We keep getting asked by small packing shops and local integrators for a palletizing arm they can order from our catalogue, bolt down and run the same week. So I'd like a four-axis palletizing robot arm: 15 kg payload, gripper included, and 1,430 mm reach from the waist axis. The load has to stay level wherever the arm goes. With the tool flange 1 m out, it should work anywhere from 150 mm to 1,000 mm above the floor. I want at least 150° of waist travel each way, and 120°/s or better on every axis. Cartons only need to land in the same place within half a millimetre. When someone hits the stop button, reckon with the payload at 3 g, about 450 N at the flange in any direction.

Some things are fixed. It bolts to the floor with four M16 anchors on a 300 mm square. The tool side is ISO 9409-1-100-6-M8. It runs from our existing cabinet: four 220 V servo drives, none over 2 kW, plus 24 V for brakes. Customers need 24 V at 2 A, signals and a 6 mm air line at the wrist, without hoses flapping about. These places are full of cardboard dust. The arm should stay under 200 kg so an ordinary workshop crane can place it, and a local fitter should be able to swap a motor.

We'd build about 300 a year. I'd like the arm, without cabinet, to cost us no more than €7,000. How you make it and who supplies what is up to you.

**Design reasoning**

**1. What 15 kg at 1,430 mm asks of the joints**

I put the shoulder 150 mm ahead of the waist and 450 mm up. The upper arm is 600 mm, the forearm 620 mm, and the flange axis is 135 mm beyond the wrist pivot. With the elbow opened to 140°, shoulder and wrist are 1,146 mm apart, so reach is 150 + 1,146 + 135 = 1,431 mm.

The payload alone asks 15 × 9.81 × 1.146 = 169 N m of the shoulder. With the arm's own weight I estimate 522 N m there and 204 N m at the elbow. To bring the payload to 140°/s in half a second, the waist needs 15 × 1.431² × 4.9 = 150 N m, and the arm's inertia comes on top.

**2. Keeping the carton level without a fifth drive**

- *Powered wrist pitch.* A drive like the flange's weighs 8.1 kg. It adds 8.1 × 9.81 × 1.146 = 91 N m at the shoulder, of which the linkage saved gives back only a part. The elbow would carry 204 + 49 N m, less a few for the rod saved, against a rating of 240. It also costs another motor, reducer and cabinet axis. The price aim rules it out.
- *Two parallelograms.* Two steel rods and a bell crank on the elbow axis do the job passively. I choose these.

The rods have the arms' own centres, 600 and 620 mm. Right- and left-hand threads at their ends let the fitter trim the flange level. The crank's legs are 260 and 210 mm. Over the working range neither parallelogram comes nearer than 28° to folding flat.

The elbow drive could sit on the turret and work through a push rod. At the elbow its 7.2 kg costs at most 7.2 × 9.81 × 0.6 = 42 N m at the shoulder. I accept that to save another linkage.

**3. Four drives from two motor sizes**

Two 2 kW motors (6.4 N m) serve waist and shoulder; two 750 W motors (2.4 N m) serve elbow and flange. Each has a brake and a multi-turn encoder. Cycloidal reducers carry the joints on their own bearings.

| Axis | Ratio | Rated / peak, N m | Speed |
|---|---|---|---|
| Waist | 124.1 | 490 / 1,225 | 140°/s |
| Shoulder | 121 | 412 / 1,029 | 148°/s |
| Elbow | 126 | 240 / 612 | 142°/s |
| Flange | 121 | 167 / 412 | 148°/s |

The shoulder motor holds 6.4 × 121 × 0.8 = 620 N m, enough for 522. Its reducer is 27% over its rating at full stretch. The waist's frame is 222 mm across, too large for the 206 mm hub, and its 490 N m would still fall short. At full stretch the 190 mm frame's life is shorter, so one rated well above 522 N m must replace it, as thicker castings will add to that estimate; it brings a larger hub and more weight and cost.

**4. Cables through the turning waist**

An outside loop would sweep the work area. I use a hollow waist reducer instead, with a 50 mm steel tube through it, and set the motor beside the axis. A 27-tooth pinion drives a 103-tooth centre gear. Their 0.15 mm backlash shrinks through the 32.54:1 reducer to 0.15 / 77.25 / 32.54 × 1,431 = 0.09 mm at the flange.

The harness rises about 0.5 m along the axis between two clamps and takes the full 170° there. Every electrical line must therefore be robot torsion cable. Further on, cables loop at shoulder, elbow and wrist, and each loop is gripped at both ends. Air and gripper signals end on a plate under the wrist.

**5. Castings that stay closed against twist**

At 300 a year, patterns and cores pay for themselves, and a casting joins round hubs to hollow beams without welding distortion.

- *Base:* cast iron, with a deck for the waist reducer.
- *Turret, upper arm and rod bracket:* ductile iron, for stiffness and toughness.
- *Forearm, crank and wrist:* A356 aluminium, heat-treated to T6, because their weight loads shoulder and elbow.

The upper arm is 127 mm wide at its waist, 88 mm deep, with 6 mm walls. If it took the whole waist peak as twist, the closed section would see 1,225,000 / (2 × 8,900 × 6) = 11 MPa. An open channel of the same walls would see over 300 MPa. The mouths at its ends are the weak places.

The turret's cheek is a closed box, 67 × 100 mm at mid-height, with 16 mm sides, an 11 mm rear wall and a 12 mm web. With 10, 7 and 8 mm its estimated fatigue stress would be close to the limit. Against twist, the rear wall's 2 × 4,662 × 11 = 102,600 mm³ replaces 2 × 5,355 × 7 = 75,000, which lowers the stress by 27%; in sideways bending it falls by about 24%. The thicker walls cost 1 kg.

**6. Stopping an axis that runs too far**

Shoulder and elbow end on 22 mm posts of S355, each with a polyurethane ring. The shoulder's worst push is (1,029 + 522) / 0.12 = 12.9 kN. At the middle of the ring's contact, 30 mm from the socket, that is 371 MPa at the surface against a yield of 345 at this thickness. A slight set is possible, and then calls for a new post. A full hinge needs 612 N m against the 388 N m applied. In a full-speed overrun the post bends, limits the force, and is changed. The waist has a similar pin.

Shoulder and elbow together could still fold the top parallelogram. A 20 mm pin across the wrist fork, 50 mm from the pivot, therefore meets lugs on the forearm's tip. It takes 612 / 0.05 = 12.2 kN and sees 27.8 mm × 12.2 kN / 785 mm³ = 433 MPa in bending. Hardened and tempered 42CrMo4 yields at about 750.

**7. Making 300 a year**

- Sand-cast the seven castings and mill their seats. Each reducer carrier is centred by its pilot; its dowel sits in a slot and only clocks it.
- Turn shafts, pins, posts and rods. Grind the bearing journals.
- Hob both gears in 16MnCr5, case-harden them and grind their seats.
- Laser-cut covers, plates, shims and foam gaskets. They need no tooling.
- Mill the small battery cover from solid.
- Buy motors, reducers, bearings, rod ends, seals, connectors and clips.

**8. Building and servicing it**

1. Screw the centre gear to the waist reducer, and the reducer into the upturned turret.
2. Add the base, cable tube and harness, close the bottom plate and stand it up. Fit the waist motor with its pinion.
3. Fit the shoulder drive, cable mast and upper arm.
4. Build the forearm with its drive. Screw it on together with the crank's stub shaft.
5. Set the crank's two taper bearings with the lock nut. Fit bracket and rear rod.
6. Hang the wrist, choose shims under its caps, fit the top rod and trim the flange level.
7. Grease, close the covers and set the zeros with a 6 mm gauge in the paired notches.

A motor comes off with four screws. The waist motor needs a quarter turn to clear the shoulder motor. A lithium cell under a cover on the base keeps the encoders counting while the cabinet is off.

**9. Check against the brief**

- *15 kg payload:* the motors hold it everywhere; **missed** as a continuous rating at full stretch, where the shoulder reducer is 27% over until the larger frame is in. There the ramps lengthen to half a second.
- *Reach:* met, 1,431 mm.
- *150 to 1,000 mm high at 1 m out:* met; the flange reaches about 1,140 mm and, by its joints, floor level.
- *Level load:* met by the linkage, after trimming.
- *Waist travel:* met, 170° each way.
- *Speed:* met by motor speed and ratio; the slowest axis is the waist, held to 140°/s of a possible 145.
- *Half a millimetre:* to be tested; reducer play and flexing add to the gear's 0.09 mm.
- *450 N stop load:* to be tested. At the shoulder it gives 450 × 1.146 + 353 = 869 N m, under the 1,029 peak, and sideways 450 × 1.431 = 644 N m at the waist, under its 1,225, but the arm's own deceleration adds to both. The brake's 12 × 121 = 1,452 N m could exceed the peak. The brakes close at full speed in a power cut too, with up to 1,489 N m at the waist, 504 at the elbow and 484 at the flange. The waist and shoulder reducers are therefore specified with an emergency limit of at least 2,000 N m, those of elbow and flange with at least 800; the larger shoulder frame must meet the 2,000 too.
- *Anchors and tool flange:* met, four 18 mm holes for M16 on a 300 mm square, and six M8 threads on a 100 mm circle.
- *Cabinet:* met, two 2 kW and two 750 W motors at 220 V with 24 V brakes.
- *Gripper supply:* met, 24 V at 2 A, signals and 6 mm air, with each loop gripped at both ends.
- *Dust:* to be tested; joints have lip seals and O-rings, electrical covers have gaskets. Of the bearings, only the four rod ends are open: regreasing has to keep the dust out of them, or they need boots.
- *Under 200 kg:* to be weighed. Adding up the bodies gives an estimate of 173 kg, which the specification carries, before the larger shoulder frame and the thicker elbow mouth.
- *Motor swap by a fitter:* met; for the shoulder's or elbow's motor the arm must first hang in a sling, since the brake comes off with the motor.
- *300 a year:* the processes suit it.
- *Running the same week:* not shown. On site the arm needs four anchors, three plugs and an air hose; a first installation has to be timed.
- *€7,000:* not costed; castings, bought parts and assembly must be priced, the larger shoulder frame included. The passive linkage, two motor sizes and untooled sheet parts serve it.

The wrist pin guards against jogging and released brakes, not a full-speed crash, after which wrist, forearm and crank need checking. Even at the elbow's peak, the wrist casting may keep a slight local set at its window's corners. A casting that breaks could drop the carton, so the pin must yield before they do, as the posts do; its force has to be worked out, and the corners need more metal.

Estimated fatigue stress is close to the limit at the upper arm's elbow mouth. A crack there or in the turret's cheek could bring the arm down: the mouth's wall must be thickened to a proper fatigue margin, at some cost in weight, and both places must be proved in a load-cycle test.

A trade-off I accept: the waist must be jogged aside to reach the battery cover.

I haven't drawn the larger shoulder frame, the changes at the wrist or the thicker elbow mouth into the model that follows; it isn't released until they are settled, the load-cycle test is passed and the open points in the list above are closed.

design.py (build123d, millimetres) builds the pieces and their assembly, and ends with product, the parts list, where each made piece names the folder of its shop programs. Its other words: bodies: what moves as one, the first standing still; joins: how the copies of a body hold; joints: a tree, each at 0 in the pose drawn; stops: copies that meet at the end of a range; loops: pins that close a linkage; couples: gears, screws, belts and cables; cables: drawn only; order: each copy with the way it comes from, and how far; show: about six seconds of the product at work; stands: false if it is held, hung or bolted down; mounted: what a wall, door or bench holds; yearly: how many are made in a year; spec: the ratings, loads, sizes and flows of such a product; drives: what moves each axis; tools: tool points with their payload; unit: two parts of one bought reducer or screw. Part 1 of 4:

FILE: design.py
import functools
import math
from collections import namedtuple
from itertools import groupby

from build123d import *


# ---------------------------------------------------------------- skeleton
# x runs forward along the arm, the near side is -y. Each link has its origin on its own axis, at y = 0.
SHOULDER_X, SHOULDER_Z = 150, 450
UPPER_ARM, FOREARM, FLANGE_X = 600, 620, 135
REAR_LEG, REAR_ANGLE = 260, 153.5  # the crank's legs, counted from +x
FRONT_LEG, FRONT_ANGLE = 210, 52.5
ROD_Y = -125  # both tie rods lie in this plane
LINK_GAP = 2  # between two castings that turn on each other
FIT = 0.03  # off a shaft or spigot that slides into an H7 bore
TIGHT = 0.02  # on a ground seat that a bearing's inner ring is pressed onto
PRESS = 0.08  # off an aluminium bore that a bearing's outer ring is pressed into
STOCK = 3  # on cast faces that are machined
DRAFT = 1.5
LEAD_IN = 0.5
EDGE_BREAK = 0.3  # on the cut edges that a hand meets
PITCH = {3: 0.5, 4: 0.7, 5: 0.8, 6: 1, 8: 1.25, 10: 1.5, 12: 1.75, 14: 2}
CLEAR = {3: 3.4, 4: 4.5, 5: 5.5, 6: 6.6, 8: 9, 10: 11, 12: 13.5, 14: 15.5}
DRILL_POINT, SOCKET_POINT = 140, 118
GREASE_PLUG = (8, 1, 8)  # DIN 906 M8 x 1: diameter, pitch, length; new grease goes in on each motor's side, and drives the old out beyond the reducer
CORD, GROOVE = 2, (2.7, 1.6)  # O-rings: cord; their grooves' width and depth
MOTOR_CORD, MOTOR_GROOVE, MOTOR_LEAD = 1.5, (2.1, 1.15), 0.3  # the ring under each motor's flange lies in a counterbore of the casting
GASKET_T, GASKET_GAP = 2, 1.3  # closed-cell foam under the electrical covers: free, squeezed
NOTCH = (6, 4)  # a pair across each joint, which take a 6 mm gauge together at its zero: width, depth

# ---------------------------------------------------------------- end stops of the arms
SHOULDER_RANGE, ELBOW_RANGE, SLOPE_RANGE = (-35, 80), (-50, 60), (-20, 95)  # the slope is their sum: how far the forearm points below level
OVERRUN = 1  # each stop is met this far beyond its range
WRIST_RANGE = (-SLOPE_RANGE[1] - OVERRUN, -SLOPE_RANGE[0] + OVERRUN)  # the wrist turns back by the slope, so its stops limit the sum of shoulder and elbow
# A solid post of mild steel stands in a reamed socket on the upper arm's far side, and meets a cast lug at lever from the socket's mouth.
# A full-speed overrun bends it, which limits the force on the castings; it is then driven out and changed.
# Shoulder: 270 J of arm, load, rotor and fall bend it by 9 mm at 26 to 36 kN. Elbow: 60 J, 3 mm at 16 to 22 kN
Post = namedtuple("Post", "r angle lever lug")  # its place about the joint's axis, counted from +x; lug: the width of the face that it meets
SHOULDER_POST, ELBOW_POST = Post(120, 176, 24, 16), Post(103, 188, 40, 22)
POST_D, POST_DEPTH, POST_LIP, POST_SET, KNOCK_OUT_D = 22, 36, (24, 2.5), (20, 6, 8), 8  # the set screw: below the mouth, thread, length
POST_WALL, POST_FLOOR = 11, 9  # round the socket and under it
BUFFER, BUFFER_LEAD = (30, 14), 2  # diameter and length; it begins this far before the lug
LUG_PAST, LUG_TIP, LUG_ROOT, LUG_RELIEF = 10, 18, 42, 25  # beyond the post's middle, thicknesses; the angle that clears the bent post
# A pin across the wrist's fork meets a nose and a fin on the forearm's tip, and keeps the top parallelogram 31 degrees from flat.
# It is of hardened and tempered steel, is held at both ends, and bears the elbow's peak torque without a set
SLOPE_PIN_R, SLOPE_PIN_ANGLE, SLOPE_PIN_D, SLOPE_SPIGOT_D = 50, 12, 20, 14  # its spigot stands in the horn, under the window
SLOPE_NOSE_W, SLOPE_FIN_W, SLOPE_LUG_PAST, SLOPE_NOSE_BLEND = 60, 30, 7, 10


def polar(r, angle):
    return r * math.cos(math.radians(angle)), r * math.sin(math.radians(angle))


def ring(d, count, start=0):
    """Points evenly spaced on a circle of diameter d."""
    return [polar(d / 2, start + 360 * k / count) for k in range(count)]


def corners(w, h):
    return [(w / 2, h / 2), (-w / 2, h / 2), (-w / 2, -h / 2), (w / 2, -h / 2)]


REAR_PIN, FRONT_PIN = polar(REAR_LEG, REAR_ANGLE), polar(FRONT_LEG, FRONT_ANGLE)


# A face is a plane whose normal points out of the metal, toward the tool.
def near(y, x=0, z=0):
    return Plane((x, y, z), (1, 0, 0), (0, -1, 0))


def far(y, x=0, z=0):
    return Plane((x, y, z), (1, 0, 0), (0, 1, 0))


def top(z, x=0, y=0):
    return Plane((x, y, z), (1, 0, 0), (0, 0, 1))


def under(z, x=0, y=0):
    return Plane((x, y, z), (1, 0, 0), (0, 0, -1))


def rear(x, y=0, z=0):
    return Plane((x, y, z), (0, -1, 0), (-1, 0, 0))


def radial(r, angle, y, x=0, z=0):
    """On a round about an axis along y through (x, z)."""
    c, s = polar(1, angle)
    return Plane((x + r * c, y, z + r * s), (0, 1, 0), (c, 0, s))


# ---------------------------------------------------------------- machined features
# Seat: a round cut of diameter d from the face up to height; cored is the hole that is there already; fit marks an H7 bore, and lead is its chamfer.
Seat = namedtuple("Seat", "name face d height cored fit lead", defaults=(0, False, LEAD_IN))
# Slot: an end mill of diameter w runs from the face's origin along its x, and cuts from the face up to height.
Slot = namedtuple("Slot", "name face length w height")
# PinSlot: a closed slot of width w about the face's origin, from the face up to height and with a lead-in, in which a pin has this much travel along x.
PinSlot = namedtuple("PinSlot", "name face travel w height")
# Flat: a rectangular cut w x h from the face up to height, with the mill's radius in its corners.
Flat = namedtuple("Flat", "name face w h height r", defaults=(10,))
# Rim: a face mill of diameter d runs once round the path, and faces the edge of an opening.
Rim = namedtuple("Rim", "name face path d height")
# Holes: kind is drill, ream, socket (reamed down to the drill's cone, on which its pin stops), tap, sunk (countersunk for that screw) or counterbore; through holes break out at depth; fine is a fine thread's pitch; way is how far a tap drill goes on.
Holes = namedtuple("Holes", "name face at kind d depth through fine way", defaults=(False, 0, 0))


def pitch_of(holes):
    return holes.fine or PITCH.get(holes.d, 0)


def grease_port(face, at, depth, way=0):
    return Holes("grease port", face, [at], "tap", GREASE_PLUG[0], depth, not way, GREASE_PLUG[1], way)


def lead_in(face, d, lead=LEAD_IN):
    """The chamfer at the other mouth of a bore."""
    return Seat("lead-in", face.offset(-2 * lead), d, 2 * lead, d, True, lead)


def motor_seal(face, motor):
    """The counterbore for the O-ring round a motor's plain pilot, and the pilot's lead-in below it."""
    floor = face.offset(-MOTOR_GROOVE[1])
    return [Seat("motor seal", floor, motor.pilot + 2 * MOTOR_GROOVE[0], MOTOR_GROOVE[1], motor.pilot - 2 * STOCK), lead_in(floor, motor.pilot, MOTOR_LEAD)]


def zero_notch(face, r, angle, length=16):
    """In the edge of a joint's face, from radius r outward."""
    return Slot("zero notch", Plane(face.location * Rot(0, 0, angle) * Pos(r, 0, -NOTCH[1])), length, *NOTCH)


def turned(profile, plane=Plane.XY, round_off=()):
    """The (radius, height) outline revolved about the plane's normal; round_off: (corner number, radius)."""
    with BuildPart(mode=Mode.PRIVATE) as part:
        with BuildSketch(Plane.XZ) as section:
            Polygon(*profile, align=None)
            for k, r in round_off:
                fillet(section.vertices().sort_by_distance((*profile[k], 0))[0], r)
        revolve(axis=Axis.Z)
    return part.part.moved(plane.location)


def rod(d, low, high, plane=Plane.XY):
    return Solid.make_cylinder(d / 2, high - low, plane.offset(low))


def outline(points, radius=0):
    """A face from corners (x, y) or (x, y, own radius); a point in a list of its own is the middle of an arc."""
    stops = [p for p in points if not isinstance(p, list)]
    with BuildSketch(mode=Mode.PRIVATE) as sketch:
        with BuildLine():
            for k, p in enumerate(points):
                if not isinstance(p, list):
                    q, r = points[(k + 1) % len(points)], points[(k + 2) % len(points)]
                    ThreePointArc(p[:2], q[0], r[:2]) if isinstance(q, list) else Line(p[:2], q[:2])
        make_face()
        for p in stops:
            if r := p[2] if len(p) > 2 else radius:
                fillet(sketch.vertices().sort_by_distance((*p[:2], 0))[0], r)
    face = sketch.sketch.face()
    return face if face.normal_at().Z > 0 else -face


def drafted(face, plane, height, draft=DRAFT, edge=0):
    """The face raised from the plane, narrowing by the draft, with the edges of its end rounded."""
    face, way = face.moved(plane.location), plane.z_dir * height
    solid = Solid.extrude_taper(face, way, draft) if draft else Solid.extrude(face, way)
    return solid.fillet(edge, solid.edges().group_by(Axis(plane.origin, way))[-1]) if edge else solid


def boss(d, plane, height, edge=0, draft=DRAFT):
    """A round cast boss, d across at its end."""
    root = d / 2 + height * math.tan(math.radians(draft))
    return turned([(0, 0), (root, 0), (d / 2, height), (0, height)], plane, [(2, edge)] if edge else ())


def oblong(w, h, r, x=0, y=0):
    return outline([(x + a, y + b) for a, b in corners(w, h)], r)


def stop_lug(post, turn, side, hub, near_y):
    """A cast lug on a hub, which the post's buffer meets when it has turned so far; side: 1 if the lug lies anticlockwise of it. Toward the arm its face leans away from the post."""
    edge, face, root = ARM_SEAM + post.lever, BUFFER[0] / 2, hub / 2 - 23
    sections = []
    for y in (near_y, edge, edge + post.lug):
        back, draft = max(edge - y, 0) * math.tan(math.radians(LUG_RELIEF)), (y - edge) * math.tan(math.radians(DRAFT))
        tip = post.r + LUG_PAST + draft
        points = [(root, face + back - draft, 0), (tip, face + back - draft, 3), (tip, face + LUG_TIP + draft, 3), (root, face + LUG_ROOT + draft, 0)]
        sections.append(outline([(a, side * b, r) for a, b, r in points]).rotate(Axis.Z, post.angle + turn).outer_wire().moved(near(y).location))
    return Solid.make_loft(sections, ruled=True)


def blend(solid, radius, where=lambda edge: True):
    """Adds the solid to the part that is being built, with a fillet in the seam."""
    add(solid)
    fillet(edges(Select.NEW).filter_by(where), radius)


def hole_depth(holes):
    """How deep the drill's full diameter goes."""
    if holes.kind == "tap":
        return holes.way or holes.depth + (3.8 if holes.through else 3.5) * pitch_of(holes)
    return holes.depth + (1 if holes.through else 1.5 if holes.kind == "ream" else 0)


def drill_size(holes):
    return {"tap": round(holes.d - pitch_of(holes) + 0.01, 1), "ream": holes.d - 0.15, "socket": holes.d - 0.15, "sunk": CLEAR.get(holes.d)}.get(holes.kind, holes.d)


def cutters(features):
    """What the tools take away for each feature."""
    for f in features:
        if isinstance(f, Seat):
            r, lead = f.d / 2, f.lead
            mouth = [(r, f.height - lead), (r + lead, f.height), (r + lead, f.height + 0.01), (0, f.height + 0.01)] if f.fit else [(r, f.height), (0, f.height)]
            yield turned([(0, 0), (r, 0), *mouth], f.face)
        elif isinstance(f, Slot):
            with BuildSketch(mode=Mode.PRIVATE) as slot:
                SlotCenterPoint((f.length / 2, 0), (f.length, 0), f.w)
            yield drafted(slot.sketch.face(), f.face, f.height + 0.5, 0)
        elif isinstance(f, PinSlot):
            with BuildPart(mode=Mode.PRIVATE) as slot:
                for z, w in ((0, f.w), (f.height - LEAD_IN, f.w), (f.height + 0.01, f.w + 2 * LEAD_IN + 0.02)):
                    with BuildSketch(top(z)):
                        SlotCenterToCenter(f.travel, w)
                loft(ruled=True)
            yield slot.part.moved(f.face.location)
        elif isinstance(f, Flat):
            yield drafted(oblong(f.w, f.h, f.r), f.face, f.height, 0)
        elif isinstance(f, Rim):
            yield drafted(Face(outline(f.path).outer_wire().offset_2d(f.d / 2)), f.face, f.height, 0)
        else:
            core, deep = drill_size(f) / 2, hole_depth(f)
            tip = 0 if f.kind == "counterbore" else core / math.tan(math.radians((SOCKET_POINT if f.kind == "socket" else DRILL_POINT) / 2))
            reamed = [(f.d / 2 + LEAD_IN, 0), (f.d / 2, -LEAD_IN), (f.d / 2, -deep)]
            wall = {"sunk": [(1.14 * f.d, 0), (1.14 * f.d, -0.1), (core, core - 1.14 * f.d - 0.1)],
                    "tap": [(f.d / 2, 0), (f.d / 2, -f.depth), (core, -f.depth)],
                    "ream": reamed, "socket": reamed}.get(f.kind, [(core, 0)])
            tool = turned([(0, 1), (wall[0][0], 1), *wall, (core, -deep), (0, -deep - tip)])
            yield from (tool.moved(f.face.location * Pos(*p)) for p in f.at)


def machine(features):
    """Cuts the features, in their order, from the part that is being built."""
    for _, batch in groupby(features, type):
        add(list(cutters(batch)), mode=Mode.SUBTRACT)


def places(face, points):
    return [face.location * Pos(*p) for p in points]


# ---------------------------------------------------------------- bought drives
# Motors: flange face at z = 0, shaft toward -z, plugs toward +y.
Motor = namedtuple("Motor", "square notch flange pilot pilot_h circle screw shaft shaft_length body length rotor")
BIG_MOTOR = Motor(130, 42, 14, 110, 5, 145, 8, 22, 55, 169, 186, 64)
SMALL_MOTOR = Motor(80, 26, 10, 70, 3, 90, 6, 19, 35, 150, 183, 40)
SHAFT_COLLAR = 8
KEY_W, KEY_L, KEY_IN = 6, 22, 3.5  # DIN 6885 A 6 x 6 x 22
# Cycloidal reducers: the case's mounting face at z = 0, the output toward +z; motor: how far behind it the motor's flange lies.
# seal: the circle of the O-ring on the carrier's face, which lies inside all its screws and its dowel.
# Their frames are 50C at the waist, 40E at the shoulder, 25N at the elbow and 20E at the flange.
Reducer = namedtuple("Reducer", "d flange spigot spigot_h nose carrier face back circle screws screw outputs output_screw dowel bore motor seal")
WAIST_GEAR = Reducer(222, 22, 182, 12, 46, 160, 50, 18, 202, 8, 10, ring(132, 9, 20), 10, (66, 0), 58, 0, 115)
SHOULDER_GEAR = Reducer(190, 24, 160, 12, 38, 135, 42, 18, 175, 16, 8, [(s * x, y) for s in (1, -1) for x, y in ((44, 0), (40, 29), (40, -29))], 14, (0, 48), 40, 42, 48)
ELBOW_GEAR = Reducer(133, 20, 113, 10, 40, 94, 46, 16, 123, 16, 5, ring(72, 12, 15), 8, (0, 26), 34, 40, 38)
SMALL_GEAR = Reducer(145, 22, 124, 10, 46, 105, 50, 17, 135, 16, 6, ring(80, 12, 15), 8, (0, 26), 34, 40, 38)
CRANKSHAFT_BORES = (20, ring(90, 3))  # through the waist reducer's carrier: diameter, places
CARRIER_PILOT, DOWEL_D, DOWEL_L, DOWEL_TRAVEL = 3, 6, 14, 2
WAIST_RATIO, CYCLOID_RATIO, ELBOW_RATIO = 32.54, 121, 126  # input to carrier, both counted against the case, on which each motor rides


def nose_relief(gear, face):
    """Round a carrier's seat, where the reducer's case turns close to the casting; face: where the carrier bears."""
    return Seat("relief for the reducer's case", face.offset(CARRIER_PILOT), gear.spigot + 8, STOCK, gear.carrier - 4 * STOCK)


def dowel_slot(face, x, y):
    """The pilot centres a carrier and its dowel only clocks it, in a slot that points at the axis; face: where the carrier bears"""
    depth = DOWEL_L / 2 + 0.5
    return PinSlot("slot for the carrier's dowel", Plane(face.location * Pos(x, y, -depth) * Rot(0, 0, math.degrees(math.atan2(y, x)))), DOWEL_TRAVEL, DOWEL_D + FIT, depth)


def case_holes(gear):
    return ring(gear.circle, gear.screws, 180 / gear.screws)


def motor_holes(motor):
    return ring(motor.circle, 4, 45)


def mirrored(points):
    """The same points, seen from the other side of their face."""
    return [(x, -y) for x, y in points]


# ---------------------------------------------------------------- base
BASE_H, BASE_TOP_D, BASE_FOOT_D, BASE_WALL = 140, 323, 334, 8
DECK_Z, DECK_T = 92, 12  # the waist reducer's carrier stands on this deck
DECK_RING_T, DECK_RECESS_D = 17, 114  # under the carrier's screws the deck is thicker, and tapers from there to the wall; the cable tube and the grease outlet lie in a recess
ANCHOR_SQUARE, ANCHOR_D = 300, 18  # four M16 floor anchors
ANCHOR_R = ANCHOR_SQUARE / math.sqrt(2)
FOOT_H, FOOT_TIP_R, FOOT_ROOT_W, FOOT_RIB_H, FOOT_RIB_T = 25, 41, 100, 48, 10
BOX_END, BOX_W, BOX_H, BOX_WALL = -301, 200, 131, 7
BOX_MOUTH = (150, 84, 66)  # width, height, middle
PAD_W, PAD_H, PAD_Y, PAD_Z = 125, 67, -168, 90  # for the rating plate
BATTERY_X, BATTERY_COVER = -261, (80, 144, 32)
BATTERY_Z = BOX_H + 1
BATTERY_SCREWS = corners(66, 130)
BOARD_SIZE, BOARD_SCREWS, BOARD_LIFT = (62, 90, 1.6), corners(54, 82), 5
BOARD_PLUG, LEAD_HOLE, LEAD_HOLE_D = (0, 33), (0, 50), 12
# Two screw heads under the turret meet a sleeved pin on the base, half a degree beyond the waist's range.
# A full-speed overrun (240 J) bends the pin of mild steel by 11 mm at some 22 kN, a third of what shears a head; it is then changed through a gap in the turret's table
STOP_R, STOP_PITCH = 178, 19
STOP_PIN, STOP_NECK, STOP_FOOT_Z = (22, 65), (16, 14), 76  # diameter and length of shank and of the sleeve's seat
STOP_POCKET, STOP_POCKET_Z, STOP_GAP = (28, 48), 112, 30  # the pin stands free above its socket
STOP_BOSS_X, STOP_BOSS_W, STOP_BOSS_Z, STOP_SET_Z = -199, 76, 64, 92  # its rear face, width and underside, and the pin's set screw
BASE_CLAMP_X = -186
BASE_EARTH = under(STOP_BOSS_Z, BASE_CLAMP_X, -29)
GREASE_OUTLET = under(DECK_Z - DECK_T, *polar(47, 240))  # under one of the crankshaft bores
BOTTOM_Z, BOTTOM_T, BOTTOM_D, BOTTOM_TAIL = 6, 1.5, 322, (-288, 194, 10)  # the bottom plate lies in a rebate, clear of the floor; its tail's end, width and corners
BOTTOM_SCREWS, BOTTOM_BOSS = [*[polar(153, a) for a in (0, 105, -105)], (-262, 89), (-262, -89)], (16, 22)
PLATE_SIZE, PLATE_SCREWS = (182, 112, 4), corners(166, 98)  # the connector plate
TUBE_D, TUBE_BORE, TUBE_FLANGE, TUBE_TOP, TUBE_SCREWS = 50, 42, (76, 6), 252, ring(64, 4, 45)

# ---------------------------------------------------------------- harness
Clip = namedtuple("Clip", "d width wall leg reach screw")  # DIN 3016 P-clips, for the bundles in the waist, on the arm and at the wrist
WAIST_CLIP, BIG_CLIP, SMALL_CLIP = Clip(40, 15, 2.8, 2, 29, 6), Clip(25, 15, 2.8, 2, 20.5, 6), Clip(20, 12, 2.3, 1.6, 17.5, 5)
POWER_D, SMALL_POWER_D, SIGNAL_D, WIRE_D, AIR_D, DRAIN_D = 9, 7, 6, 4, 6, 8
RING_LINES = {"gripper signals": SIGNAL_D, "flange power": SMALL_POWER_D, "flange encoder": SIGNAL_D, "elbow encoder": SIGNAL_D, "elbow power": SMALL_POWER_D,
              "gripper air": AIR_D, "shoulder encoder": SIGNAL_D, "shoulder power": POWER_D, "waist encoder": SIGNAL_D, "waist power": POWER_D}
LINE_D = {**RING_LINES, "turret earth": WIRE_D, "arm earth": WIRE_D, "gripper lead": SIGNAL_D}
# Each line has a way of its own in the rubber of every clamp, insert and grommet
WAIST_PLACES = dict(zip(LINE_D, [*ring(26, len(RING_LINES)), (0, -3), (0, 3)]))
ARM_PLACES = dict(zip(["flange power", "flange encoder", "elbow encoder", "elbow power", "gripper air", "gripper lead", "arm earth"], [*ring(15, 6), (0, 0)]))
FOREARM_PLACES = dict(zip(["flange power", "flange encoder", "gripper air", "gripper lead"], ring(10.5, 4, -45)))
LEAD_PLACES = dict(zip(["gripper signals", "turret earth", "waist encoder", "waist power", "gripper lead"], ring(14, 5, 18)))
CABLE_GRIP, RUBBER_SQUEEZE = 0.3, 0.6  # each way is this much under its cable, and each insert this much over its clip or bore
TUBE_CLAMP_L, COLLAR = 10, (3, 4)  # in the tube; the collar of clamp and bushes: width, height
# Fittings that screw into a tapped hole, with their hexagon on z = 0: front and tail are their lengths above and below it
Fitting = namedtuple("Fitting", "thread pitch flats front tail bore")
SIGNAL_SOCKET, AIR_UNION, DRAIN_UNION, DRAIN_FITTING = Fitting(16, 1.5, 19, 13, 15, 0), Fitting(14, 1, 17, 12, 18, AIR_D), Fitting(16, 1, 19, 14, 22, 0), Fitting(10, 1, 14, 21, 7, DRAIN_D)
GLAND = (12, 1.5, 8, 22)  # M12 x 1.5: thread, pitch, lengths below and above its seat

# ---------------------------------------------------------------- turret
TURRET_Z = DECK_Z + WAIST_GEAR.face
RING_D, TABLE_D, TABLE_Z, TABLE_TOP, TURRET_PARTING = 320, 380, 158, 188, 184
DRUM_D, DRUM_TOP, TURRET_WALL, ROOF_T = 304, 247, 7, 9
TURRET_EARTH = top(DRUM_TOP - 1.5, -113, 41)
EYE_BOSS_D, EYE_BOSSES = 30, [(130, -5.5, 562), (-120, -12, 262)]  # for two M12 eye bolts, before and behind the folded robot's centre of mass: x, y, top
MODULE, WHEEL_TEETH, PINION_TEETH, BACKLASH = 1.5, 103, 27, 0.15
MOTOR1_Y, MOTOR1_Z, MOTOR1_BOSS_D = MODULE * (WHEEL_TEETH + PINION_TEETH) / 2, 250, 170
WHEEL_Z, WHEEL_W, WHEEL_BORE, WHEEL_SCREWS, WHEEL_PILOT, INPUT_HUB_D = 196, 15, 54, ring(84, 6), (70, 3), 100
PINION_L, PINION_W, PINION_HUB_D = 47.5, 19, 34
WHEEL_BEARING, WHEEL_BEARING_Z, BEARING_FLOAT = (60, 78, 10), 222, 0.5  # 6812; its outer ring floats, as the reducer holds the gear endwise
TUBE_SEAL = (TUBE_D, 72, 8)
HUB_D, HUB_NEAR, HUB_FAR = 206, -60, 11
CHEEK_REAR, CHEEK_FRONT, CHEEK_TOP, CHEEK_FAR = 87, (150, 208), 369, (68, 22)  # front and far side: at the table, at the top
CHEEK_EDGE, CHEEK_BLEND = 4, 16  # radii on its edges, and where it meets the hub
CHEEK_SIDE_T, CHEEK_REAR_T, CHEEK_WEB_T = 16, 11, 12  # its walls, thick against fatigue; the web parts the hollow from the pocket in front
CHEEK_NECK = (30, 64, 10, 121, -5)  # the opening from its hollow into the drum's, which carries the core and drains it: sizes, corner radius, x, y
JUNCTION = [(-107, 184), (67, 184), (126, 236), (126, 292), (73, 317), (-107, 317)]
JUNCTION_Y, JUNCTION_BACK, COVER_T = -182, -54, 3
COVER_SCREWS = [(-98, 193), (62, 193), (117, 241), (117, 285), (68, 308), (-98, 308)]
VENT_AT, CAP_D, CAP_T, CAP_Y, CAP_SCREWS = (-46, 282), 56, 5, -148, ring(44, 4, 45)
BRACKET_Y, BRACKET_T, LUG_T, LEDGE_Z = -82, 18, 16, 193
BRACKET_REAR, BRACKET_FRONT, BRACKET_KNEE = -231, -134, 288
BRACKET_SCREWS = [(x, z) for x in (-220, -156) for z in (208, 272)]
BRACKET_DOWELS = [(-188, 203), (-188, 278)]  # they clock the levelling linkage's fixed pivot
JUNCTION_WALL, GLANDS = 8, [(-72, 281), (-44, 281)]  # the junction box's back
RIB_Y, RIB_T = HUB_NEAR + 10.5, 7
MAST_T = 8  # the cable mast
MAST_Y = WAIST_CLIP.d / 2 + WAIST_CLIP.wall - WAIST_CLIP.leg - MAST_T  # its near face; the legs of the waist's clips lie on its far face, and their loops on the waist's axis
MAST_PAD, MAST_PAD_T, MAST_SCREWS = [(35, 474), (56, 465), (80, 517), (61, 529)], 22, [(49, 481), (65, 513)]  # on the hub's far rim
GUIDE_Z, TURRET_CLAMP_Z, LEAD_CLIP_Z, ARM_CLIP_SCREW = 455, 592, 530, (52, 626)  # the four clips on the mast

# ---------------------------------------------------------------- upper arm
ARM_HUB_D, ARM_HEAD_D, ARM_WAIST, ARM_WAIST_Z, ARM_WALL = 212, 170, 127, 345, 6
ARM_SEAM, ARM_BACK, ARM_BEVEL_Y, ARM_NEAR, ARM_BEVEL = HUB_NEAR - LINK_GAP, -76, -130, -164, 30
ARM_DISC_D, ARM_DISC_Y, ARM_FLOOR_Y, ELBOW_FLOOR_Y = 132, -121, -114, -101
ARM_DISC_BLEND = 6  # the waist's torque tilts the arm across the disc's root, which is 13 thick over the carrier's seat
ARM_MOUTH_Z, ARM_SIDE_Z, ELBOW_MOUTH_Z, ARM_RIM = 107, 86, 494, 10
ARM_LIPS = (ARM_WALL + 1, 14)  # the walls under the slants at shoulder and elbow; the arm's twist passes round the corners of the elbow's mouth
ARM_PORTS, PORT_D = (190, 400), 35  # cable holes in the far wall
ARM_EARTH = far(ARM_BACK + 2, 0, 335)
POSTS = [(SHOULDER_POST, 0, ARM_HUB_D), (ELBOW_POST, UPPER_ARM, ARM_HEAD_D)]  # each with the height and the diameter of its hub
POST_FACES = [far(ARM_SEAM, x, z + height) for post, height, _ in POSTS for x, z in [polar(post.r, post.angle)]]

# ---------------------------------------------------------------- forearm
FORE_HUB_D, FORE_HUB_FAR, FORE_SEAT_Y, FORE_WALL = 168, 62, -44, 6
FORE_ROWS = [(0, 80, 44), (103, 72, 44), (207, 58, 42), (310, 47, 40), (413, 40, 39), (517, 35, 39), (620, 32, 39)]  # x, half depth, half width
FORE_CORNER, TIP_D, TIP_W = 13, 68, 116
FORE_EYE_X, FORE_EYE_Y, FORE_EYE_D, FORE_EYE_EDGE = 160, 44, 55, 4
FORE_PLATE, FORE_PLATE_Y, FORE_PLATE_T = [(369, -30), (532, -21), (532, 21), (369, 30)], 40.5, 2
FORE_PLATE_HOLES, FORE_PLATE_SCREWS = [(420, 32), (449, 5), (479, 21)], [(379, -20), (523, -13), (523, 13), (379, 20)]
FORE_PADS = [(0, 11, 90), (318, 0, 56)]  # pads for the user's hose clamps: x, y, top
FORE_CLIP_Y, FORE_CLIP_SCREW = 58, (108, -29)  # a post on the far side

# ---------------------------------------------------------------- crank, pins and rods
TAPER = (30, 55, 17, 13)  # 32006: bore, outside, width, width of the outer ring
CRANK_Y, CRANK_RIM, CRANK_WEB, CRANK_HUB_D, CRANK_HUB = -164, 26, 14, 70, (-120, -202)
CRANK_SEAL, CRANK_BEARINGS = (40, 55, 7), (-129, -188)  # where the inner rings' backs lie
CRANK_CAP_SCREWS, PIVOT_CAP_T = ring(62.5, 4, 10), 4
STUB_FLANGE, CRANK_CORE = (100, 7), 48
EYE_D, EYE_W, EYE_RECESS = 58, 32, 48
PIN_D, PIN_FLANGE, PIN_SCREWS = 20, (46, 4), ring(34, 3, 30)
CRANK_PIN_Y, OUTER_PIN_Y = -171, -68  # where the pins' flanges bear
BALL_W, ROD_END_H, ROD_D, ROD_PITCH, ROD_ENGAGED = 25, 77, 20, 1.5, 28  # ISO 12240-4 rod end, M20 x 1.5
SHORT_SPACER, LONG_SPACER = 10.5, 24.5
ROD_FLATS = (17, 18)

# ---------------------------------------------------------------- wrist
WRIST_D, WRIST_BOTTOM, WRIST_TOP, FORK_T, EAR_D = 148, -30, 8, 14, 70
HORN_Y = (ROD_Y + BALL_W / 2 + LONG_SPACER, -48)
HORN_T, HORN_ROUND_T = 24, 19  # the horn's wall beside the forearm and round the motor
SLOPE_PIN_AT, SLOPE_PIN_DEPTH, SLOPE_BOSS_D = polar(SLOPE_PIN_R, SLOPE_PIN_ANGLE), 16, 38  # blind in the horn's foot, and through a boss in the far cheek
EAR_BORE, EAR_SCREWS = 40, ring(55, 3, 60)
WRIST_CLIP_FACE = far(WRIST_D / 2 + 4, 48, -8)  # a pad on the far cheek
OUTLET = [(54, 60), (90, 60), (121, 80), (121, 105), (76, 105), (54, 82)]  # the plate for the gripper's supply, under the far cheek
OUTLET_T, OUTLET_SCREWS, OUTLET_AIR, OUTLET_SIGNAL = 4, [(62, 67), (82, 67)], (84, 86), (108, 92)
SHIM_T = 0.5  # under each cap's flange; chosen from outside, 0.05 thinner than the gap, to preload the taper bearings
TOOL_D, TOOL_T = 125, 30  # ISO 9409-1-100
TOOL_CIRCLE, TOOL_RECESS, TOOL_DOWEL = 100, (63, 8), 8  # ISO 9409-1-100-6-M8


# ================================================================ castings
def base_drum_r(z):
    return (BASE_FOOT_D + (BASE_TOP_D - BASE_FOOT_D) * z / BASE_H) / 2


@functools.cache
def base_skin():
    root = BASE_TOP_D / 2 - 12
    with BuildPart() as part:
        add(turned([(0, -STOCK), (base_drum_r(-STOCK), -STOCK), (BASE_TOP_D / 2, BASE_H), (0, BASE_H)], round_off=[(2, 2)]))
        box = drafted(outline([(-100, BOX_W / 2 + 3, 0), (BOX_END - STOCK - 2.7, BOX_W / 2 + 3), (BOX_END - STOCK - 2.7, -BOX_W / 2 - 3), (-100, -BOX_W / 2 - 3, 0)], 12), top(-STOCK), BOX_H + STOCK, 1.2)
        add(box.fillet(5, box.edges().group_by(Axis.Z)[-1].filter_by(lambda e: e.center().X < -101)))
        fillet(part.edges().filter_by(lambda e: abs(abs(e.center().Y) - BOX_W / 2) < 4 and -140 < e.center().X < -120 and e.length > 100), 14)
        foot = drafted(outline([(root, -FOOT_ROOT_W / 2), (ANCHOR_R, -FOOT_TIP_R), [(ANCHOR_R + FOOT_TIP_R, 0)], (ANCHOR_R, FOOT_TIP_R), (root, FOOT_ROOT_W / 2)]), top(-STOCK), FOOT_H + STOCK, 2, 3)
        for angle in (45, -45):
            blend(foot.rotate(Axis.Z, angle), 6, lambda e: e.center().Z > 0)
            add(foot.rotate(Axis.Z, angle + 180))  # the rear feet run into the box
        with BuildPart(mode=Mode.PRIVATE) as ribs:
            for side in (1, -1):
                inner, outer = Vector(root, side * (FOOT_ROOT_W / 2 - 7)), Vector(ANCHOR_R + 8, side * (FOOT_TIP_R - 9))
                loft([Face(Wire.make_polygon([p + Vector(0, s * w, z) for s, w, z in ((1, FOOT_RIB_T / 2, FOOT_H - 1), (1, FOOT_RIB_T / 2 - 1, h), (-1, FOOT_RIB_T / 2 - 1, h), (-1, FOOT_RIB_T / 2, FOOT_H - 1))]))
                      for p, h in ((inner, FOOT_RIB_H + 3), (outer, FOOT_H - 0.5))], ruled=True)
        with PolarLocations(0, 4, 45):
            add(ribs.part)
        blend(drafted(oblong(PAD_W + 2, PAD_H + 2, 6), near(PAD_Y + 22, 0, PAD_Z), 22, 3), 2)
        add(drafted(oblong(BATTERY_COVER[0] - 1, BATTERY_COVER[1] + 4, 6), top(BOX_H - 1, BATTERY_X + 1.5), 2 + STOCK, 5))
    return part.part


@functools.cache
def base_rooms():
    """The hollow under the deck and in the rear box, and the well for the reducer."""
    low, lowest, inside = DECK_Z - DECK_T, DECK_Z - DECK_RING_T, BASE_FOOT_D / 2 - BASE_WALL
    deck = [(base_drum_r(low) - BASE_WALL, low), (WAIST_GEAR.carrier / 2 + 6, lowest), (WAIST_GEAR.carrier / 2 + 2, lowest - STOCK),
            (DECK_RECESS_D / 2 - STOCK, lowest - STOCK), (DECK_RECESS_D / 2 - 2 * STOCK, low - STOCK), (0, low - STOCK)]
    with BuildPart() as below:
        add(turned([(0, -STOCK), (inside, -STOCK), *deck], round_off=[(2, 6)]))
        length = -BOX_END - 16 - 146
        box = drafted(oblong(length, BOX_W - 2 * BOX_WALL + 4, 8, -146 - length / 2), top(-STOCK), BOX_H - BOX_WALL + STOCK, 1.2)
        add(box.fillet(5, box.edges().group_by(Axis.Z)[-1]) - rod(BASE_FOOT_D + 2, -STOCK, BASE_H))
        add(drafted(oblong(130, 80, 10, 0, -STOCK + 30), rear(-120), 60, 0) & rod(800, -STOCK, BASE_H))  # cable way into the drum
        add(drafted(oblong(*BOX_MOUTH[:2], 10), rear(BOX_END + 20, 0, BOX_MOUTH[2]), 32, 0))
        add(rod(TUBE_D - 2 * STOCK, low - STOCK - 1, DECK_Z + CARRIER_PILOT + STOCK))
        add([drafted(oblong(70, 14, 5, BATTERY_X + 2, y), top(BOX_H - 16), 12, 0) for y in (-65, 65)], mode=Mode.SUBTRACT)  # ribs for the battery cover's screws
        add(drafted(oblong(42, STOP_BOSS_W + 2, 5, STOP_BOSS_X + 20), under(BOX_H), BOX_H - STOP_BOSS_Z + STOCK, 1), mode=Mode.SUBTRACT)  # round the stop pin
        add([boss(BOTTOM_BOSS[0], top(-STOCK, x, y), BOTTOM_BOSS[1] + STOCK, 4) for x, y in BOTTOM_SCREWS], mode=Mode.SUBTRACT)
    seat, rim, floor = WAIST_GEAR.carrier / 2 - 2 * STOCK, WAIST_GEAR.carrier / 2 + 8, DECK_Z + CARRIER_PILOT
    well = turned([(0, floor), (seat, floor), (seat + STOCK, floor + STOCK), (rim, floor + STOCK), (rim + 6, DECK_Z - 2), (BASE_TOP_D / 2 - BASE_WALL - 1.3, DECK_Z - 2), (BASE_TOP_D / 2 - BASE_WALL, BASE_H), (0, BASE_H)], round_off=[(5, 6)])
    return below.part, well


@functools.cache
def base_casting():
    with BuildPart() as part:
        add(base_skin())
        add(list(base_rooms()), mode=Mode.SUBTRACT)
    return part.part


ANCHORS = corners(ANCHOR_SQUARE, ANCHOR_SQUARE)
BASE_JIG = [Holes("drains", top(DECK_Z - 2), ring(260, 6), "drill", 7, DECK_T, True)]  # they also hold the casting on the mill
BASE_CLAMP_FACE = under(STOP_BOSS_Z, BASE_CLAMP_X, WAIST_CLIP.reach)
STOP_SET_SCREW = Holes("stop pin's set screw", rear(STOP_BOSS_X - 0.5, 0, STOP_SET_Z), [(0, 0)], "tap", 6, 11, True)
BASE_FEATURES = [
    Flat("floor face", under(0, -58), 516, 404, STOCK + 1, 25),
    Seat("rebate for the bottom plate", under(BOTTOM_Z), BOTTOM_D + 2, BOTTOM_Z, BOTTOM_D - 36),
    Flat("rebate for its tail", under(BOTTOM_Z, BOTTOM_TAIL[0] + 86), 174, BOTTOM_TAIL[1] + 2, BOTTOM_Z),
    Holes("bottom plate screws", under(BOTTOM_Z), BOTTOM_SCREWS, "tap", 5, 9),
    Holes("anchor holes", under(0), ANCHORS, "drill", ANCHOR_D, FOOT_H, True),
    Holes("floor dowels", under(0), [polar(ANCHOR_R - 32, a) for a in (45, 225)], "ream", 12, 15),
    Seat("screw face under the deck", under(DECK_Z - DECK_RING_T), WAIST_GEAR.carrier, STOCK, DECK_RECESS_D - 4 * STOCK),
    Seat("recess for the cable tube", under(DECK_Z - DECK_T), DECK_RECESS_D, DECK_RING_T - DECK_T, TUBE_D - 2 * STOCK),
    Holes("carrier screws", under(DECK_Z - DECK_RING_T), WAIST_GEAR.outputs, "drill", CLEAR[10], DECK_RING_T + CARRIER_PILOT, True),
    Holes("cable tube screws", under(DECK_Z - DECK_T), TUBE_SCREWS, "tap", 5, 7),
    Holes("grease outlet", GREASE_OUTLET, [(0, 0)], "tap", DRAIN_FITTING.thread, DECK_T + CARRIER_PILOT, True, DRAIN_FITTING.pitch),
    Flat("clamp face", under(STOP_BOSS_Z, STOP_BOSS_X + 20), 48, STOP_BOSS_W + 10, STOCK),
    Holes("cable clip thread", BASE_CLAMP_FACE, [(0, 0)], "tap", WAIST_CLIP.screw, 12),
    Holes("earth screw", BASE_EARTH, [(0, 0)], "tap", 5, 10),
    nose_relief(WAIST_GEAR, top(DECK_Z)),
    Seat("carrier seat", top(DECK_Z), WAIST_GEAR.carrier, CARRIER_PILOT, TUBE_D - 2 * STOCK, True),
    Seat("cable tube bore", top(DECK_Z - DECK_T - 1), TUBE_D, DECK_T + 1, TUBE_D - 2 * STOCK, True),
    lead_in(under(DECK_Z - DECK_T), TUBE_D),
    Flat("battery cover face", top(BATTERY_Z, BATTERY_X), BATTERY_COVER[0] + 12, BATTERY_COVER[1] + 14, STOCK),
    Flat("room for the stop pin", top(STOP_POCKET_Z, -STOP_R), *STOP_POCKET, BASE_H - STOP_POCKET_Z),
    Seat("stop pin's socket", top(STOP_FOOT_Z, -STOP_R), STOP_PIN[0], STOP_POCKET_Z - STOP_FOOT_Z, 0, True),
    zero_notch(top(BASE_H), BASE_TOP_D / 2 - 12, 90),
    *[Seat("anchor spot face", top(FOOT_H - 2, x, y), 36, STOCK) for x, y in ANCHORS],
    dowel_slot(top(DECK_Z), *WAIST_GEAR.dowel),
    Holes("battery cover screws", top(BATTERY_Z, BATTERY_X), BATTERY_SCREWS, "tap", 4, 10),
    Holes("board standoffs", top(BATTERY_Z, BATTERY_X), BOARD_SCREWS, "tap", 3, BOX_WALL + 2, True),
    Holes("battery lead hole", top(BATTERY_Z, BATTERY_X), [LEAD_HOLE], "drill", LEAD_HOLE_D, BOX_WALL + 2, True),
    Rim("connector plate face", rear(BOX_END, 0, BOX_MOUTH[2]), corners(BOX_W - 16, BOX_H - 18), 50, STOCK + 4),
    Holes("connector plate screws", rear(BOX_END, 0, BOX_MOUTH[2]), PLATE_SCREWS, "tap", 5, 9),
]


def make_base():
    with BuildPart() as part:
        add(base_casting())
        machine([*BASE_JIG, *BASE_FEATURES, STOP_SET_SCREW])
    return part.part


def cheek_at(z):
    """The shoulder cheek's front, which leans out, and its far side, which leans in, at height z."""
    t = (z - TABLE_TOP) / (CHEEK_TOP - TABLE_TOP)
    return [a + (b - a) * t for a, b in (CHEEK_FRONT, CHEEK_FAR)]


def cheek_section(z, inset, longer):
    """The shoulder cheek in plan at height z."""
    (front, back), side = cheek_at(z), HUB_NEAR + 1 + inset
    return outline([(CHEEK_REAR - longer, side), (front + longer, side), (front + longer, back - inset), (CHEEK_REAR - longer, back - inset)], 4).moved(Pos(0, 0, z))


def cheek_and_hub():
    """The cheek flows into the hub's round, and its far side runs out into the hub's rim without a step."""
    low = TABLE_TOP - 1
    (front, back), run_out = cheek_at(low), CHEEK_TOP + (CHEEK_FAR[1] - HUB_FAR) * (CHEEK_TOP - TABLE_TOP) / (CHEEK_FAR[0] - CHEEK_FAR[1])
    with BuildPart(mode=Mode.PRIVATE) as part:
        with BuildSketch(near(HUB_NEAR + 1)) as side:
            Polygon((CHEEK_REAR, low), (front, low), (CHEEK_FRONT[1], CHEEK_TOP), (CHEEK_REAR, CHEEK_TOP), align=None)
            with Locations((SHOULDER_X, SHOULDER_Z)):
                Circle(HUB_D / 2)
            fillet(side.vertices().filter_by_position(Axis.Y, TABLE_TOP, CHEEK_TOP), CHEEK_BLEND)
        extrude(amount=HUB_NEAR + 1 - back)
        with BuildSketch(Plane.YZ):
            add(outline([(HUB_NEAR, low), (back, low), (HUB_FAR, run_out, 50), (HUB_FAR, SHOULDER_Z + HUB_D), (HUB_NEAR, SHOULDER_Z + HUB_D)]))
        extrude(amount=SHOULDER_X + HUB_D, mode=Mode.INTERSECT)
        fillet([edge for edge in edges().filter_by(Axis.Y, reverse=True).filter_by(Axis.X, reverse=True) if edge.center().Z > low + 1], CHEEK_EDGE)
    return part.part


SLANT = Vector(JUNCTION[3][0] - JUNCTION[4][0], 0, JUNCTION[3][1] - JUNCTION[4][1])
CAP_FACE = Plane(Vector(JUNCTION[4][0], CAP_Y, JUNCTION[4][1]) + SLANT / 2, SLANT, SLANT.cross(Vector(0, 1, 0))).offset(1)
MOTOR2_Y = HUB_NEAR + SHOULDER_GEAR.motor
HUB_FACE, MOTOR2_FACE = near(HUB_NEAR, SHOULDER_X, SHOULDER_Z), far(MOTOR2_Y, SHOULDER_X, SHOULDER_Z)
STOP_Z, STOP_SCREWS = TABLE_Z - 2, [(0, STOP_PITCH / 2), (0, -STOP_PITCH / 2)]

def screw_bosses(motor, face):
    """Inside a gear room, round the ends of the motor's screw holes, which stay blind."""
    return [boss(2 * motor.screw + 1, Plane(place * Rot(180, 0, 0)), motor.screw + 14, 2) for place in places(face, motor_holes(motor))]


@functools.cache
def turret_skin():
    table, drum, low = TABLE_D / 2, DRUM_D / 2, TURRET_Z - STOCK
    with BuildPart() as part:
        add(turned([(0, low), (RING_D / 2 - 0.5, low), (RING_D / 2, TABLE_Z), (table - 0.7, TABLE_Z), (table, TURRET_PARTING), (table - 0.3, TABLE_TOP), (drum + 1, TABLE_TOP), (drum - 0.5, DRUM_TOP), (0, DRUM_TOP)],
                   round_off=[(5, 3), (6, 4), (7, 8)]))
        add(boss(MOTOR1_BOSS_D, top(TABLE_TOP - 1, 0, MOTOR1_Y), DRUM_TOP - TABLE_TOP + 1, 6))
        add(drafted(oblong(BIG_MOTOR.square - 1, BIG_MOTOR.square - 1, 22), top(DRUM_TOP - 8, 0, MOTOR1_Y), MOTOR1_Z + STOCK - DRUM_TOP + 8))
        blend(cheek_and_hub(), 3)
        add(rod(HUB_D, -STOCK, 2 * CHEEK_EDGE, far(HUB_NEAR, SHOULDER_X, SHOULDER_Z)))
        add(drafted(outline([(8, 240), (CHEEK_REAR + 8, 240), (CHEEK_REAR + 8, 385), (39, 359, 6), (12, 330, 30)]), near(RIB_Y), RIB_T, 0))  # rib behind the hub
        with Locations((SHOULDER_X, 0, SHOULDER_Z)):  # the shoulder's stops
            add([stop_lug(SHOULDER_POST, -SHOULDER_RANGE[1] - OVERRUN, -1, HUB_D, HUB_NEAR + 2), stop_lug(SHOULDER_POST, OVERRUN - SHOULDER_RANGE[0], 1, HUB_D, RIB_Y - RIB_T)])
        add(drafted(outline(MAST_PAD, 4), near(MAST_Y), MAST_PAD_T, 0))
        add([boss(EYE_BOSS_D, top(z - 22, x, y), 22 + STOCK) for x, y, z in EYE_BOSSES])
        add(drafted(outline([(*JUNCTION[0], 0), *JUNCTION[1:]], 4), near(JUNCTION_BACK), JUNCTION_BACK - JUNCTION_Y + STOCK, 0))
        add(drafted(outline([(-1, 1), (-1, -8), (0, -8), [(2.35, -2.35)], (8, 0), (8, 1)]), top(DRUM_TOP - 6, JUNCTION[2][0], HUB_NEAR + 1), JUNCTION[3][1] - DRUM_TOP + 3, 0))  # blend from the box into the cheek
        add(drafted(oblong(19, 19 + STOP_PITCH, 9), under(TABLE_Z, STOP_R), TABLE_Z - STOP_Z + STOCK))
        add(boss(CAP_D, CAP_FACE.offset(-3), 3, draft=0))
        add(drafted(outline([(BRACKET_REAR, TURRET_PARTING), (-100, TURRET_PARTING), (-100, BRACKET_KNEE), (BRACKET_REAR, BRACKET_KNEE, 5)]), near(BRACKET_Y + LUG_T), LUG_T + STOCK, 0))
        add(drafted(outline([(BRACKET_REAR + 3, TURRET_PARTING), (-120, TURRET_PARTING), (-120, LEDGE_Z - 1), (BRACKET_REAR + 3, LEDGE_Z - 1, 2)]), near(BRACKET_Y), BRACKET_T - 2, 0))  # ledge under the bracket
    return part.part


@functools.cache
def turret_rooms():
    """Gear room with the hollows under the table, junction box, shoulder bore, the pocket in the cheek's front and the hollow behind it."""
    low, roof, seat, wall = TURRET_Z - STOCK, DRUM_TOP - ROOF_T, WAIST_GEAR.spigot / 2, TURRET_WALL
    neck, motor_bosses = WHEEL_BEARING[1] / 2 + 8, screw_bosses(BIG_MOTOR, top(MOTOR1_Z, 0, MOTOR1_Y))
    with BuildPart() as gear_room:
        add(turned([(0, low), (seat - STOCK, low), (seat - STOCK, TURRET_Z + 19), (seat + 2, TURRET_Z + 26), (seat + 2, roof), (neck + 2, roof), (neck, WHEEL_BEARING_Z), (TUBE_D / 2 + 3, WHEEL_BEARING_Z), (TUBE_D / 2 + 3, DRUM_TOP), (0, DRUM_TOP)],
                   round_off=[(4, 5), (5, 5)]))
        add(rod(60, 176, MOTOR1_Z + STOCK, top(0, 0, MOTOR1_Y)))
        add(motor_bosses, mode=Mode.SUBTRACT)
    with BuildPart() as hollow:
        add(turned([(seat + 2 + wall, low), (RING_D / 2 - wall - 1, low), (RING_D / 2 - wall - 1, TABLE_TOP - 14), (DRUM_D / 2 - wall, TABLE_TOP - 4), (DRUM_D / 2 - wall - 1, roof), (seat + 2 + wall, roof)],
                   round_off=[(4, 5), (5, 5)]))
        add(rod(MOTOR1_BOSS_D - 2 * wall, TABLE_TOP, roof, top(0, 0, MOTOR1_Y)) - rod(2 * (seat + 10 + wall), TABLE_TOP, roof))
        add(rod(60 + 2 * wall, 176 - wall, MOTOR1_Z, top(0, 0, MOTOR1_Y)), mode=Mode.SUBTRACT)
        add([*motor_bosses, *[boss(20, top(low, x, y), 29, 4) for x, y in case_holes(WAIST_GEAR)]], mode=Mode.SUBTRACT)
    with BuildPart() as channel:
        add(turned([(RING_D / 2, TABLE_Z), (TABLE_D / 2 - wall - 1, TABLE_Z), (TABLE_D / 2 - wall - 2, TABLE_TOP - 9), (RING_D / 2 + 1, TABLE_TOP - 9)], round_off=[(2, 4), (3, 4)]))
        add(drafted(oblong(60, 48, 0, STOP_R), top(TABLE_Z - 1), 40, 0), mode=Mode.SUBTRACT)
    with BuildPart() as junction:
        inner = Face(outline(JUNCTION, 4 + wall).outer_wire().offset_2d(-wall))
        add(drafted(inner, near(JUNCTION_BACK - JUNCTION_WALL), JUNCTION_BACK - JUNCTION_WALL - JUNCTION_Y + STOCK, 0))
        add(rod(DRUM_D + 1, TABLE_Z, DRUM_TOP + 0.5), mode=Mode.SUBTRACT)
        add([rod(17, 0, 20, far(JUNCTION_Y - STOCK - 1, x, z)) for x, z in COVER_SCREWS], mode=Mode.SUBTRACT)
    r = SHOULDER_GEAR.spigot / 2
    wall_y = MOTOR2_Y - HUB_NEAR
    bore = turned([(0, -STOCK), (r - STOCK, -STOCK), (r - STOCK, wall_y - 14), (BIG_MOTOR.pilot / 2 - STOCK, wall_y - 14), (BIG_MOTOR.pilot / 2 - STOCK, wall_y + STOCK), (HUB_D / 2 - 10, wall_y + STOCK),
                   (HUB_D / 2 - 9, CHEEK_FAR[1] + 6 - HUB_NEAR), (0, CHEEK_FAR[1] + 6 - HUB_NEAR)], far(HUB_NEAR, SHOULDER_X, SHOULDER_Z), [(2, 3), (5, 4)]) - screw_bosses(BIG_MOTOR, MOTOR2_FACE)
    with BuildPart() as pocket:
        loft([cheek_section(z, CHEEK_SIDE_T, 20) for z in (205, 341)], ruled=True)
        add(drafted(oblong(200, 300, 0, CHEEK_FRONT[0] + 104), top(200), 150, 0), mode=Mode.INTERSECT)
    with BuildPart() as back:  # a rear wall closes the cheek to a box, which takes the waist's torque
        loft([cheek_section(z, CHEEK_SIDE_T, 20) for z in (DRUM_TOP + 1, 341)], ruled=True)
        split(bisect_by=rear(CHEEK_FRONT[0] + 4 - CHEEK_WEB_T))
        split(bisect_by=rear(CHEEK_REAR + CHEEK_REAR_T), keep=Keep.BOTTOM)
        fillet(edges(), 5)
        add(drafted(oblong(*CHEEK_NECK), top(roof - 1), ROOF_T + 3, 0))
    return gear_room.part, hollow.part, channel.part, junction.part, bore, pocket.part, back.part


@functools.cache
def turret_casting():
    with BuildPart() as part:
        add(turret_skin())
        for room in turret_rooms():
            add(room, mode=Mode.SUBTRACT)
    return part.part


BLOCK_AT, BLOCK_SIZE, BLOCK_SCREWS = (-58, -104), (60, 26, 52), [(-10, 0), (10, 0)]  # the gripper's plug block in the junction box
TUBE_SEAL_Z = WHEEL_BEARING_Z + WHEEL_BEARING[2] + 1
WAIST_PORT = grease_port(top(DRUM_TOP), (-70, 20), ROOF_T)
HUB_PORT = grease_port(radial(HUB_D / 2, 157.5, -39, SHOULDER_X, SHOULDER_Z), (0, 0), 26)
TURRET_JIG = [Holes("tooling holes", top(TABLE_TOP), [polar(172, a) for a in (-25, 35, 50, 130, 150, 165, 195)], "drill", 7, 10, True),
              Holes("cable mast screws", far(MAST_Y), mirrored(MAST_SCREWS), "tap", 8, 13),
              Holes("cable glands", far(JUNCTION_BACK), mirrored(GLANDS), "tap", GLAND[0], JUNCTION_WALL, True, GLAND[1]),
              Holes("cable outlet", CAP_FACE, [(0, 0)], "drill", 25, TURRET_WALL + 2, True),
              Holes("cable cap screws", CAP_FACE, CAP_SCREWS, "tap", 4, TURRET_WALL + 5, True),
              WAIST_PORT, HUB_PORT]
MOTOR1_FACE, MOTOR1_PILOT = top(MOTOR1_Z, 0, MOTOR1_Y), BIG_MOTOR.pilot_h + 0.5
SHOULDER_MOTOR_FACE = Seat("shoulder motor face", MOTOR2_FACE, 174, STOCK + 1)
TURRET_FEATURES = [
    Seat("reducer face", under(TURRET_Z), RING_D + 6, STOCK, WAIST_GEAR.spigot - 2 * STOCK),
    Seat("reducer bore", under(TURRET_Z + 16), WAIST_GEAR.spigot, 16, WAIST_GEAR.spigot - 2 * STOCK, True),
    Seat("centre gear bearing seat", under(WHEEL_BEARING_Z + WHEEL_BEARING[2] + BEARING_FLOAT), WHEEL_BEARING[1], WHEEL_BEARING[2] + BEARING_FLOAT, TUBE_D + 6, True),
    Seat("seal seat", under(TUBE_SEAL_Z + TUBE_SEAL[2]), TUBE_SEAL[1], TUBE_SEAL[2] + 1 - BEARING_FLOAT, TUBE_D + 6, True),
    Holes("reducer screws", under(TURRET_Z), case_holes(WAIST_GEAR), "tap", 10, 16),
    Flat("stop face", under(STOP_Z, STOP_R), 24, 24 + STOP_PITCH, STOCK),
    Holes("stop screws", under(STOP_Z, STOP_R), STOP_SCREWS, "tap", 12, 18),
    Flat("gap for the stop pin", under(TABLE_TOP + 1, -STOP_R - 5), 40, STOP_GAP, TABLE_TOP - TABLE_Z + 1),
    zero_notch(under(TURRET_Z), RING_D / 2 - 12, -90),
    Flat("motor face", MOTOR1_FACE, BIG_MOTOR.square + 1, BIG_MOTOR.square + 1, STOCK),
    motor_seal(MOTOR1_FACE, BIG_MOTOR)[0]._replace(cored=60),
    Seat("motor pilot", MOTOR1_FACE.offset(-MOTOR1_PILOT), BIG_MOTOR.pilot, MOTOR1_PILOT - MOTOR_GROOVE[1], 60, True, MOTOR_LEAD),
    Holes("motor screws", MOTOR1_FACE, motor_holes(BIG_MOTOR), "tap", 8, 12),
    *[f for x, y, z in EYE_BOSSES for f in (Seat("eye bolt's face", top(z, x, y), EYE_BOSS_D + 4, STOCK), Holes("eye bolt", top(z, x, y), [(0, 0)], "tap", 12, 24, True))],
    Seat("earth face", TURRET_EARTH, 32, 1.5),
    Holes("earth screw", TURRET_EARTH, [(0, 0)], "tap", 5, ROOF_T, True),
    Holes("plug block screws", top(JUNCTION[-1][1], *BLOCK_AT), BLOCK_SCREWS, "drill", CLEAR[4], TURRET_WALL + 1, True),
    Seat("shoulder face", HUB_FACE, HUB_D + 4, STOCK, SHOULDER_GEAR.spigot - 2 * STOCK),
    Seat("shoulder reducer bore", HUB_FACE.offset(-14), SHOULDER_GEAR.spigot, 14, SHOULDER_GEAR.spigot - 2 * STOCK, True),
    Holes("shoulder reducer screws", HUB_FACE, case_holes(SHOULDER_GEAR), "tap", 8, 19),
    zero_notch(HUB_FACE, HUB_D / 2 - 5, 135, 10),
    Rim("cover face", near(JUNCTION_Y), [(-108, 203), (76, 203), (120, 240), (120, 290), (70, 312), (-108, 312)], 40, TABLE_D / 2 + JUNCTION_Y + 1),
    Holes("cover screws", near(JUNCTION_Y), COVER_SCREWS, "tap", 5, 10),
    Flat("bracket face", near(BRACKET_Y, BRACKET_FRONT - 56, LEDGE_Z + 54), 116, 108, STOCK + 1),
    Holes("bracket screws", near(BRACKET_Y), BRACKET_SCREWS, "tap", 10, LUG_T, True),
    Holes("bracket dowels", near(BRACKET_Y), BRACKET_DOWELS, "ream", DOWEL_D, DOWEL_L / 2 + 0.5),
    SHOULDER_MOTOR_FACE,
    Seat("shoulder motor pilot", HUB_FACE.offset(-SHOULDER_GEAR.motor - STOCK - 1), BIG_MOTOR.pilot, STOCK + 15, BIG_MOTOR.pilot - 2 * STOCK, True),
    *motor_seal(MOTOR2_FACE, BIG_MOTOR),
    Holes("shoulder motor screws", MOTOR2_FACE, motor_holes(BIG_MOTOR), "tap", 8, 12),
]


def make_turret():
    with BuildPart() as part:
        add(turret_casting())
        machine(TURRET_JIG + TURRET_FEATURES)
    return part.part


# The bracket has its origin on the rear rod's lower pin.
BRACKET_AT = (SHOULDER_X + REAR_PIN[0], SHOULDER_Z + REAR_PIN[1])
BRACKET_PARTING, BRACKET_EYE = BRACKET_Y - BRACKET_T / 2, (ROD_Y + BALL_W / 2 + SHORT_SPACER, -64)


def on_bracket(points):
    return [(x - BRACKET_AT[0], z - BRACKET_AT[1]) for x, z in points]


@functools.cache
def bracket_casting():
    heel, toe, knee = on_bracket([(BRACKET_REAR, LEDGE_Z + 0.5), (BRACKET_FRONT, LEDGE_Z + 0.5), (BRACKET_FRONT, 308)])
    blade = outline([heel, (*toe, 12), knee, (19, -4), (-21, 8), *on_bracket([(BRACKET_REAR, BRACKET_KNEE)])], 4)
    panel = outline([*on_bracket([(BRACKET_REAR + 12, BRACKET_KNEE + 5), (BRACKET_FRONT - 9, BRACKET_KNEE + 5), (BRACKET_FRONT - 8, 311)]), (-3, -44), (-32, -33)], 6)
    foot = outline(on_bracket([(BRACKET_REAR + 1, LEDGE_Z + 1.5), (BRACKET_FRONT - 1, LEDGE_Z + 1.5), (BRACKET_FRONT - 1, BRACKET_KNEE), (BRACKET_REAR + 1, BRACKET_KNEE)]), 12)
    with BuildPart() as part:
        add(drafted(blade, near(BRACKET_PARTING), BRACKET_T / 2, edge=2))
        add(drafted(blade.mirror(Plane.XZ), far(BRACKET_PARTING), BRACKET_T / 2 + 15))
        with BuildSketch(Plane.YZ):  # the blade thickens toward the eye
            Polygon((BRACKET_Y - 1, -400), (0, -400), (0, 40), (BRACKET_Y + 14, 40), (BRACKET_Y + 14, -25), (BRACKET_Y + 3, -85), (BRACKET_Y - 1, -230), align=None)
        extrude(amount=200, both=True, mode=Mode.SUBTRACT)
        add(drafted(panel.mirror(Plane.XZ), far(BRACKET_Y - BRACKET_T), 5, 15, 2.5), mode=Mode.SUBTRACT)
        add(drafted(foot.mirror(Plane.XZ), far(BRACKET_Y - 2), 2 + STOCK, 5))
        add(boss(EYE_D, near(BRACKET_PARTING), BRACKET_PARTING - BRACKET_EYE[0] + STOCK, 2))
        add(boss(EYE_D - 0.8, far(BRACKET_PARTING), BRACKET_EYE[1] - BRACKET_PARTING, 3))
    return part.part
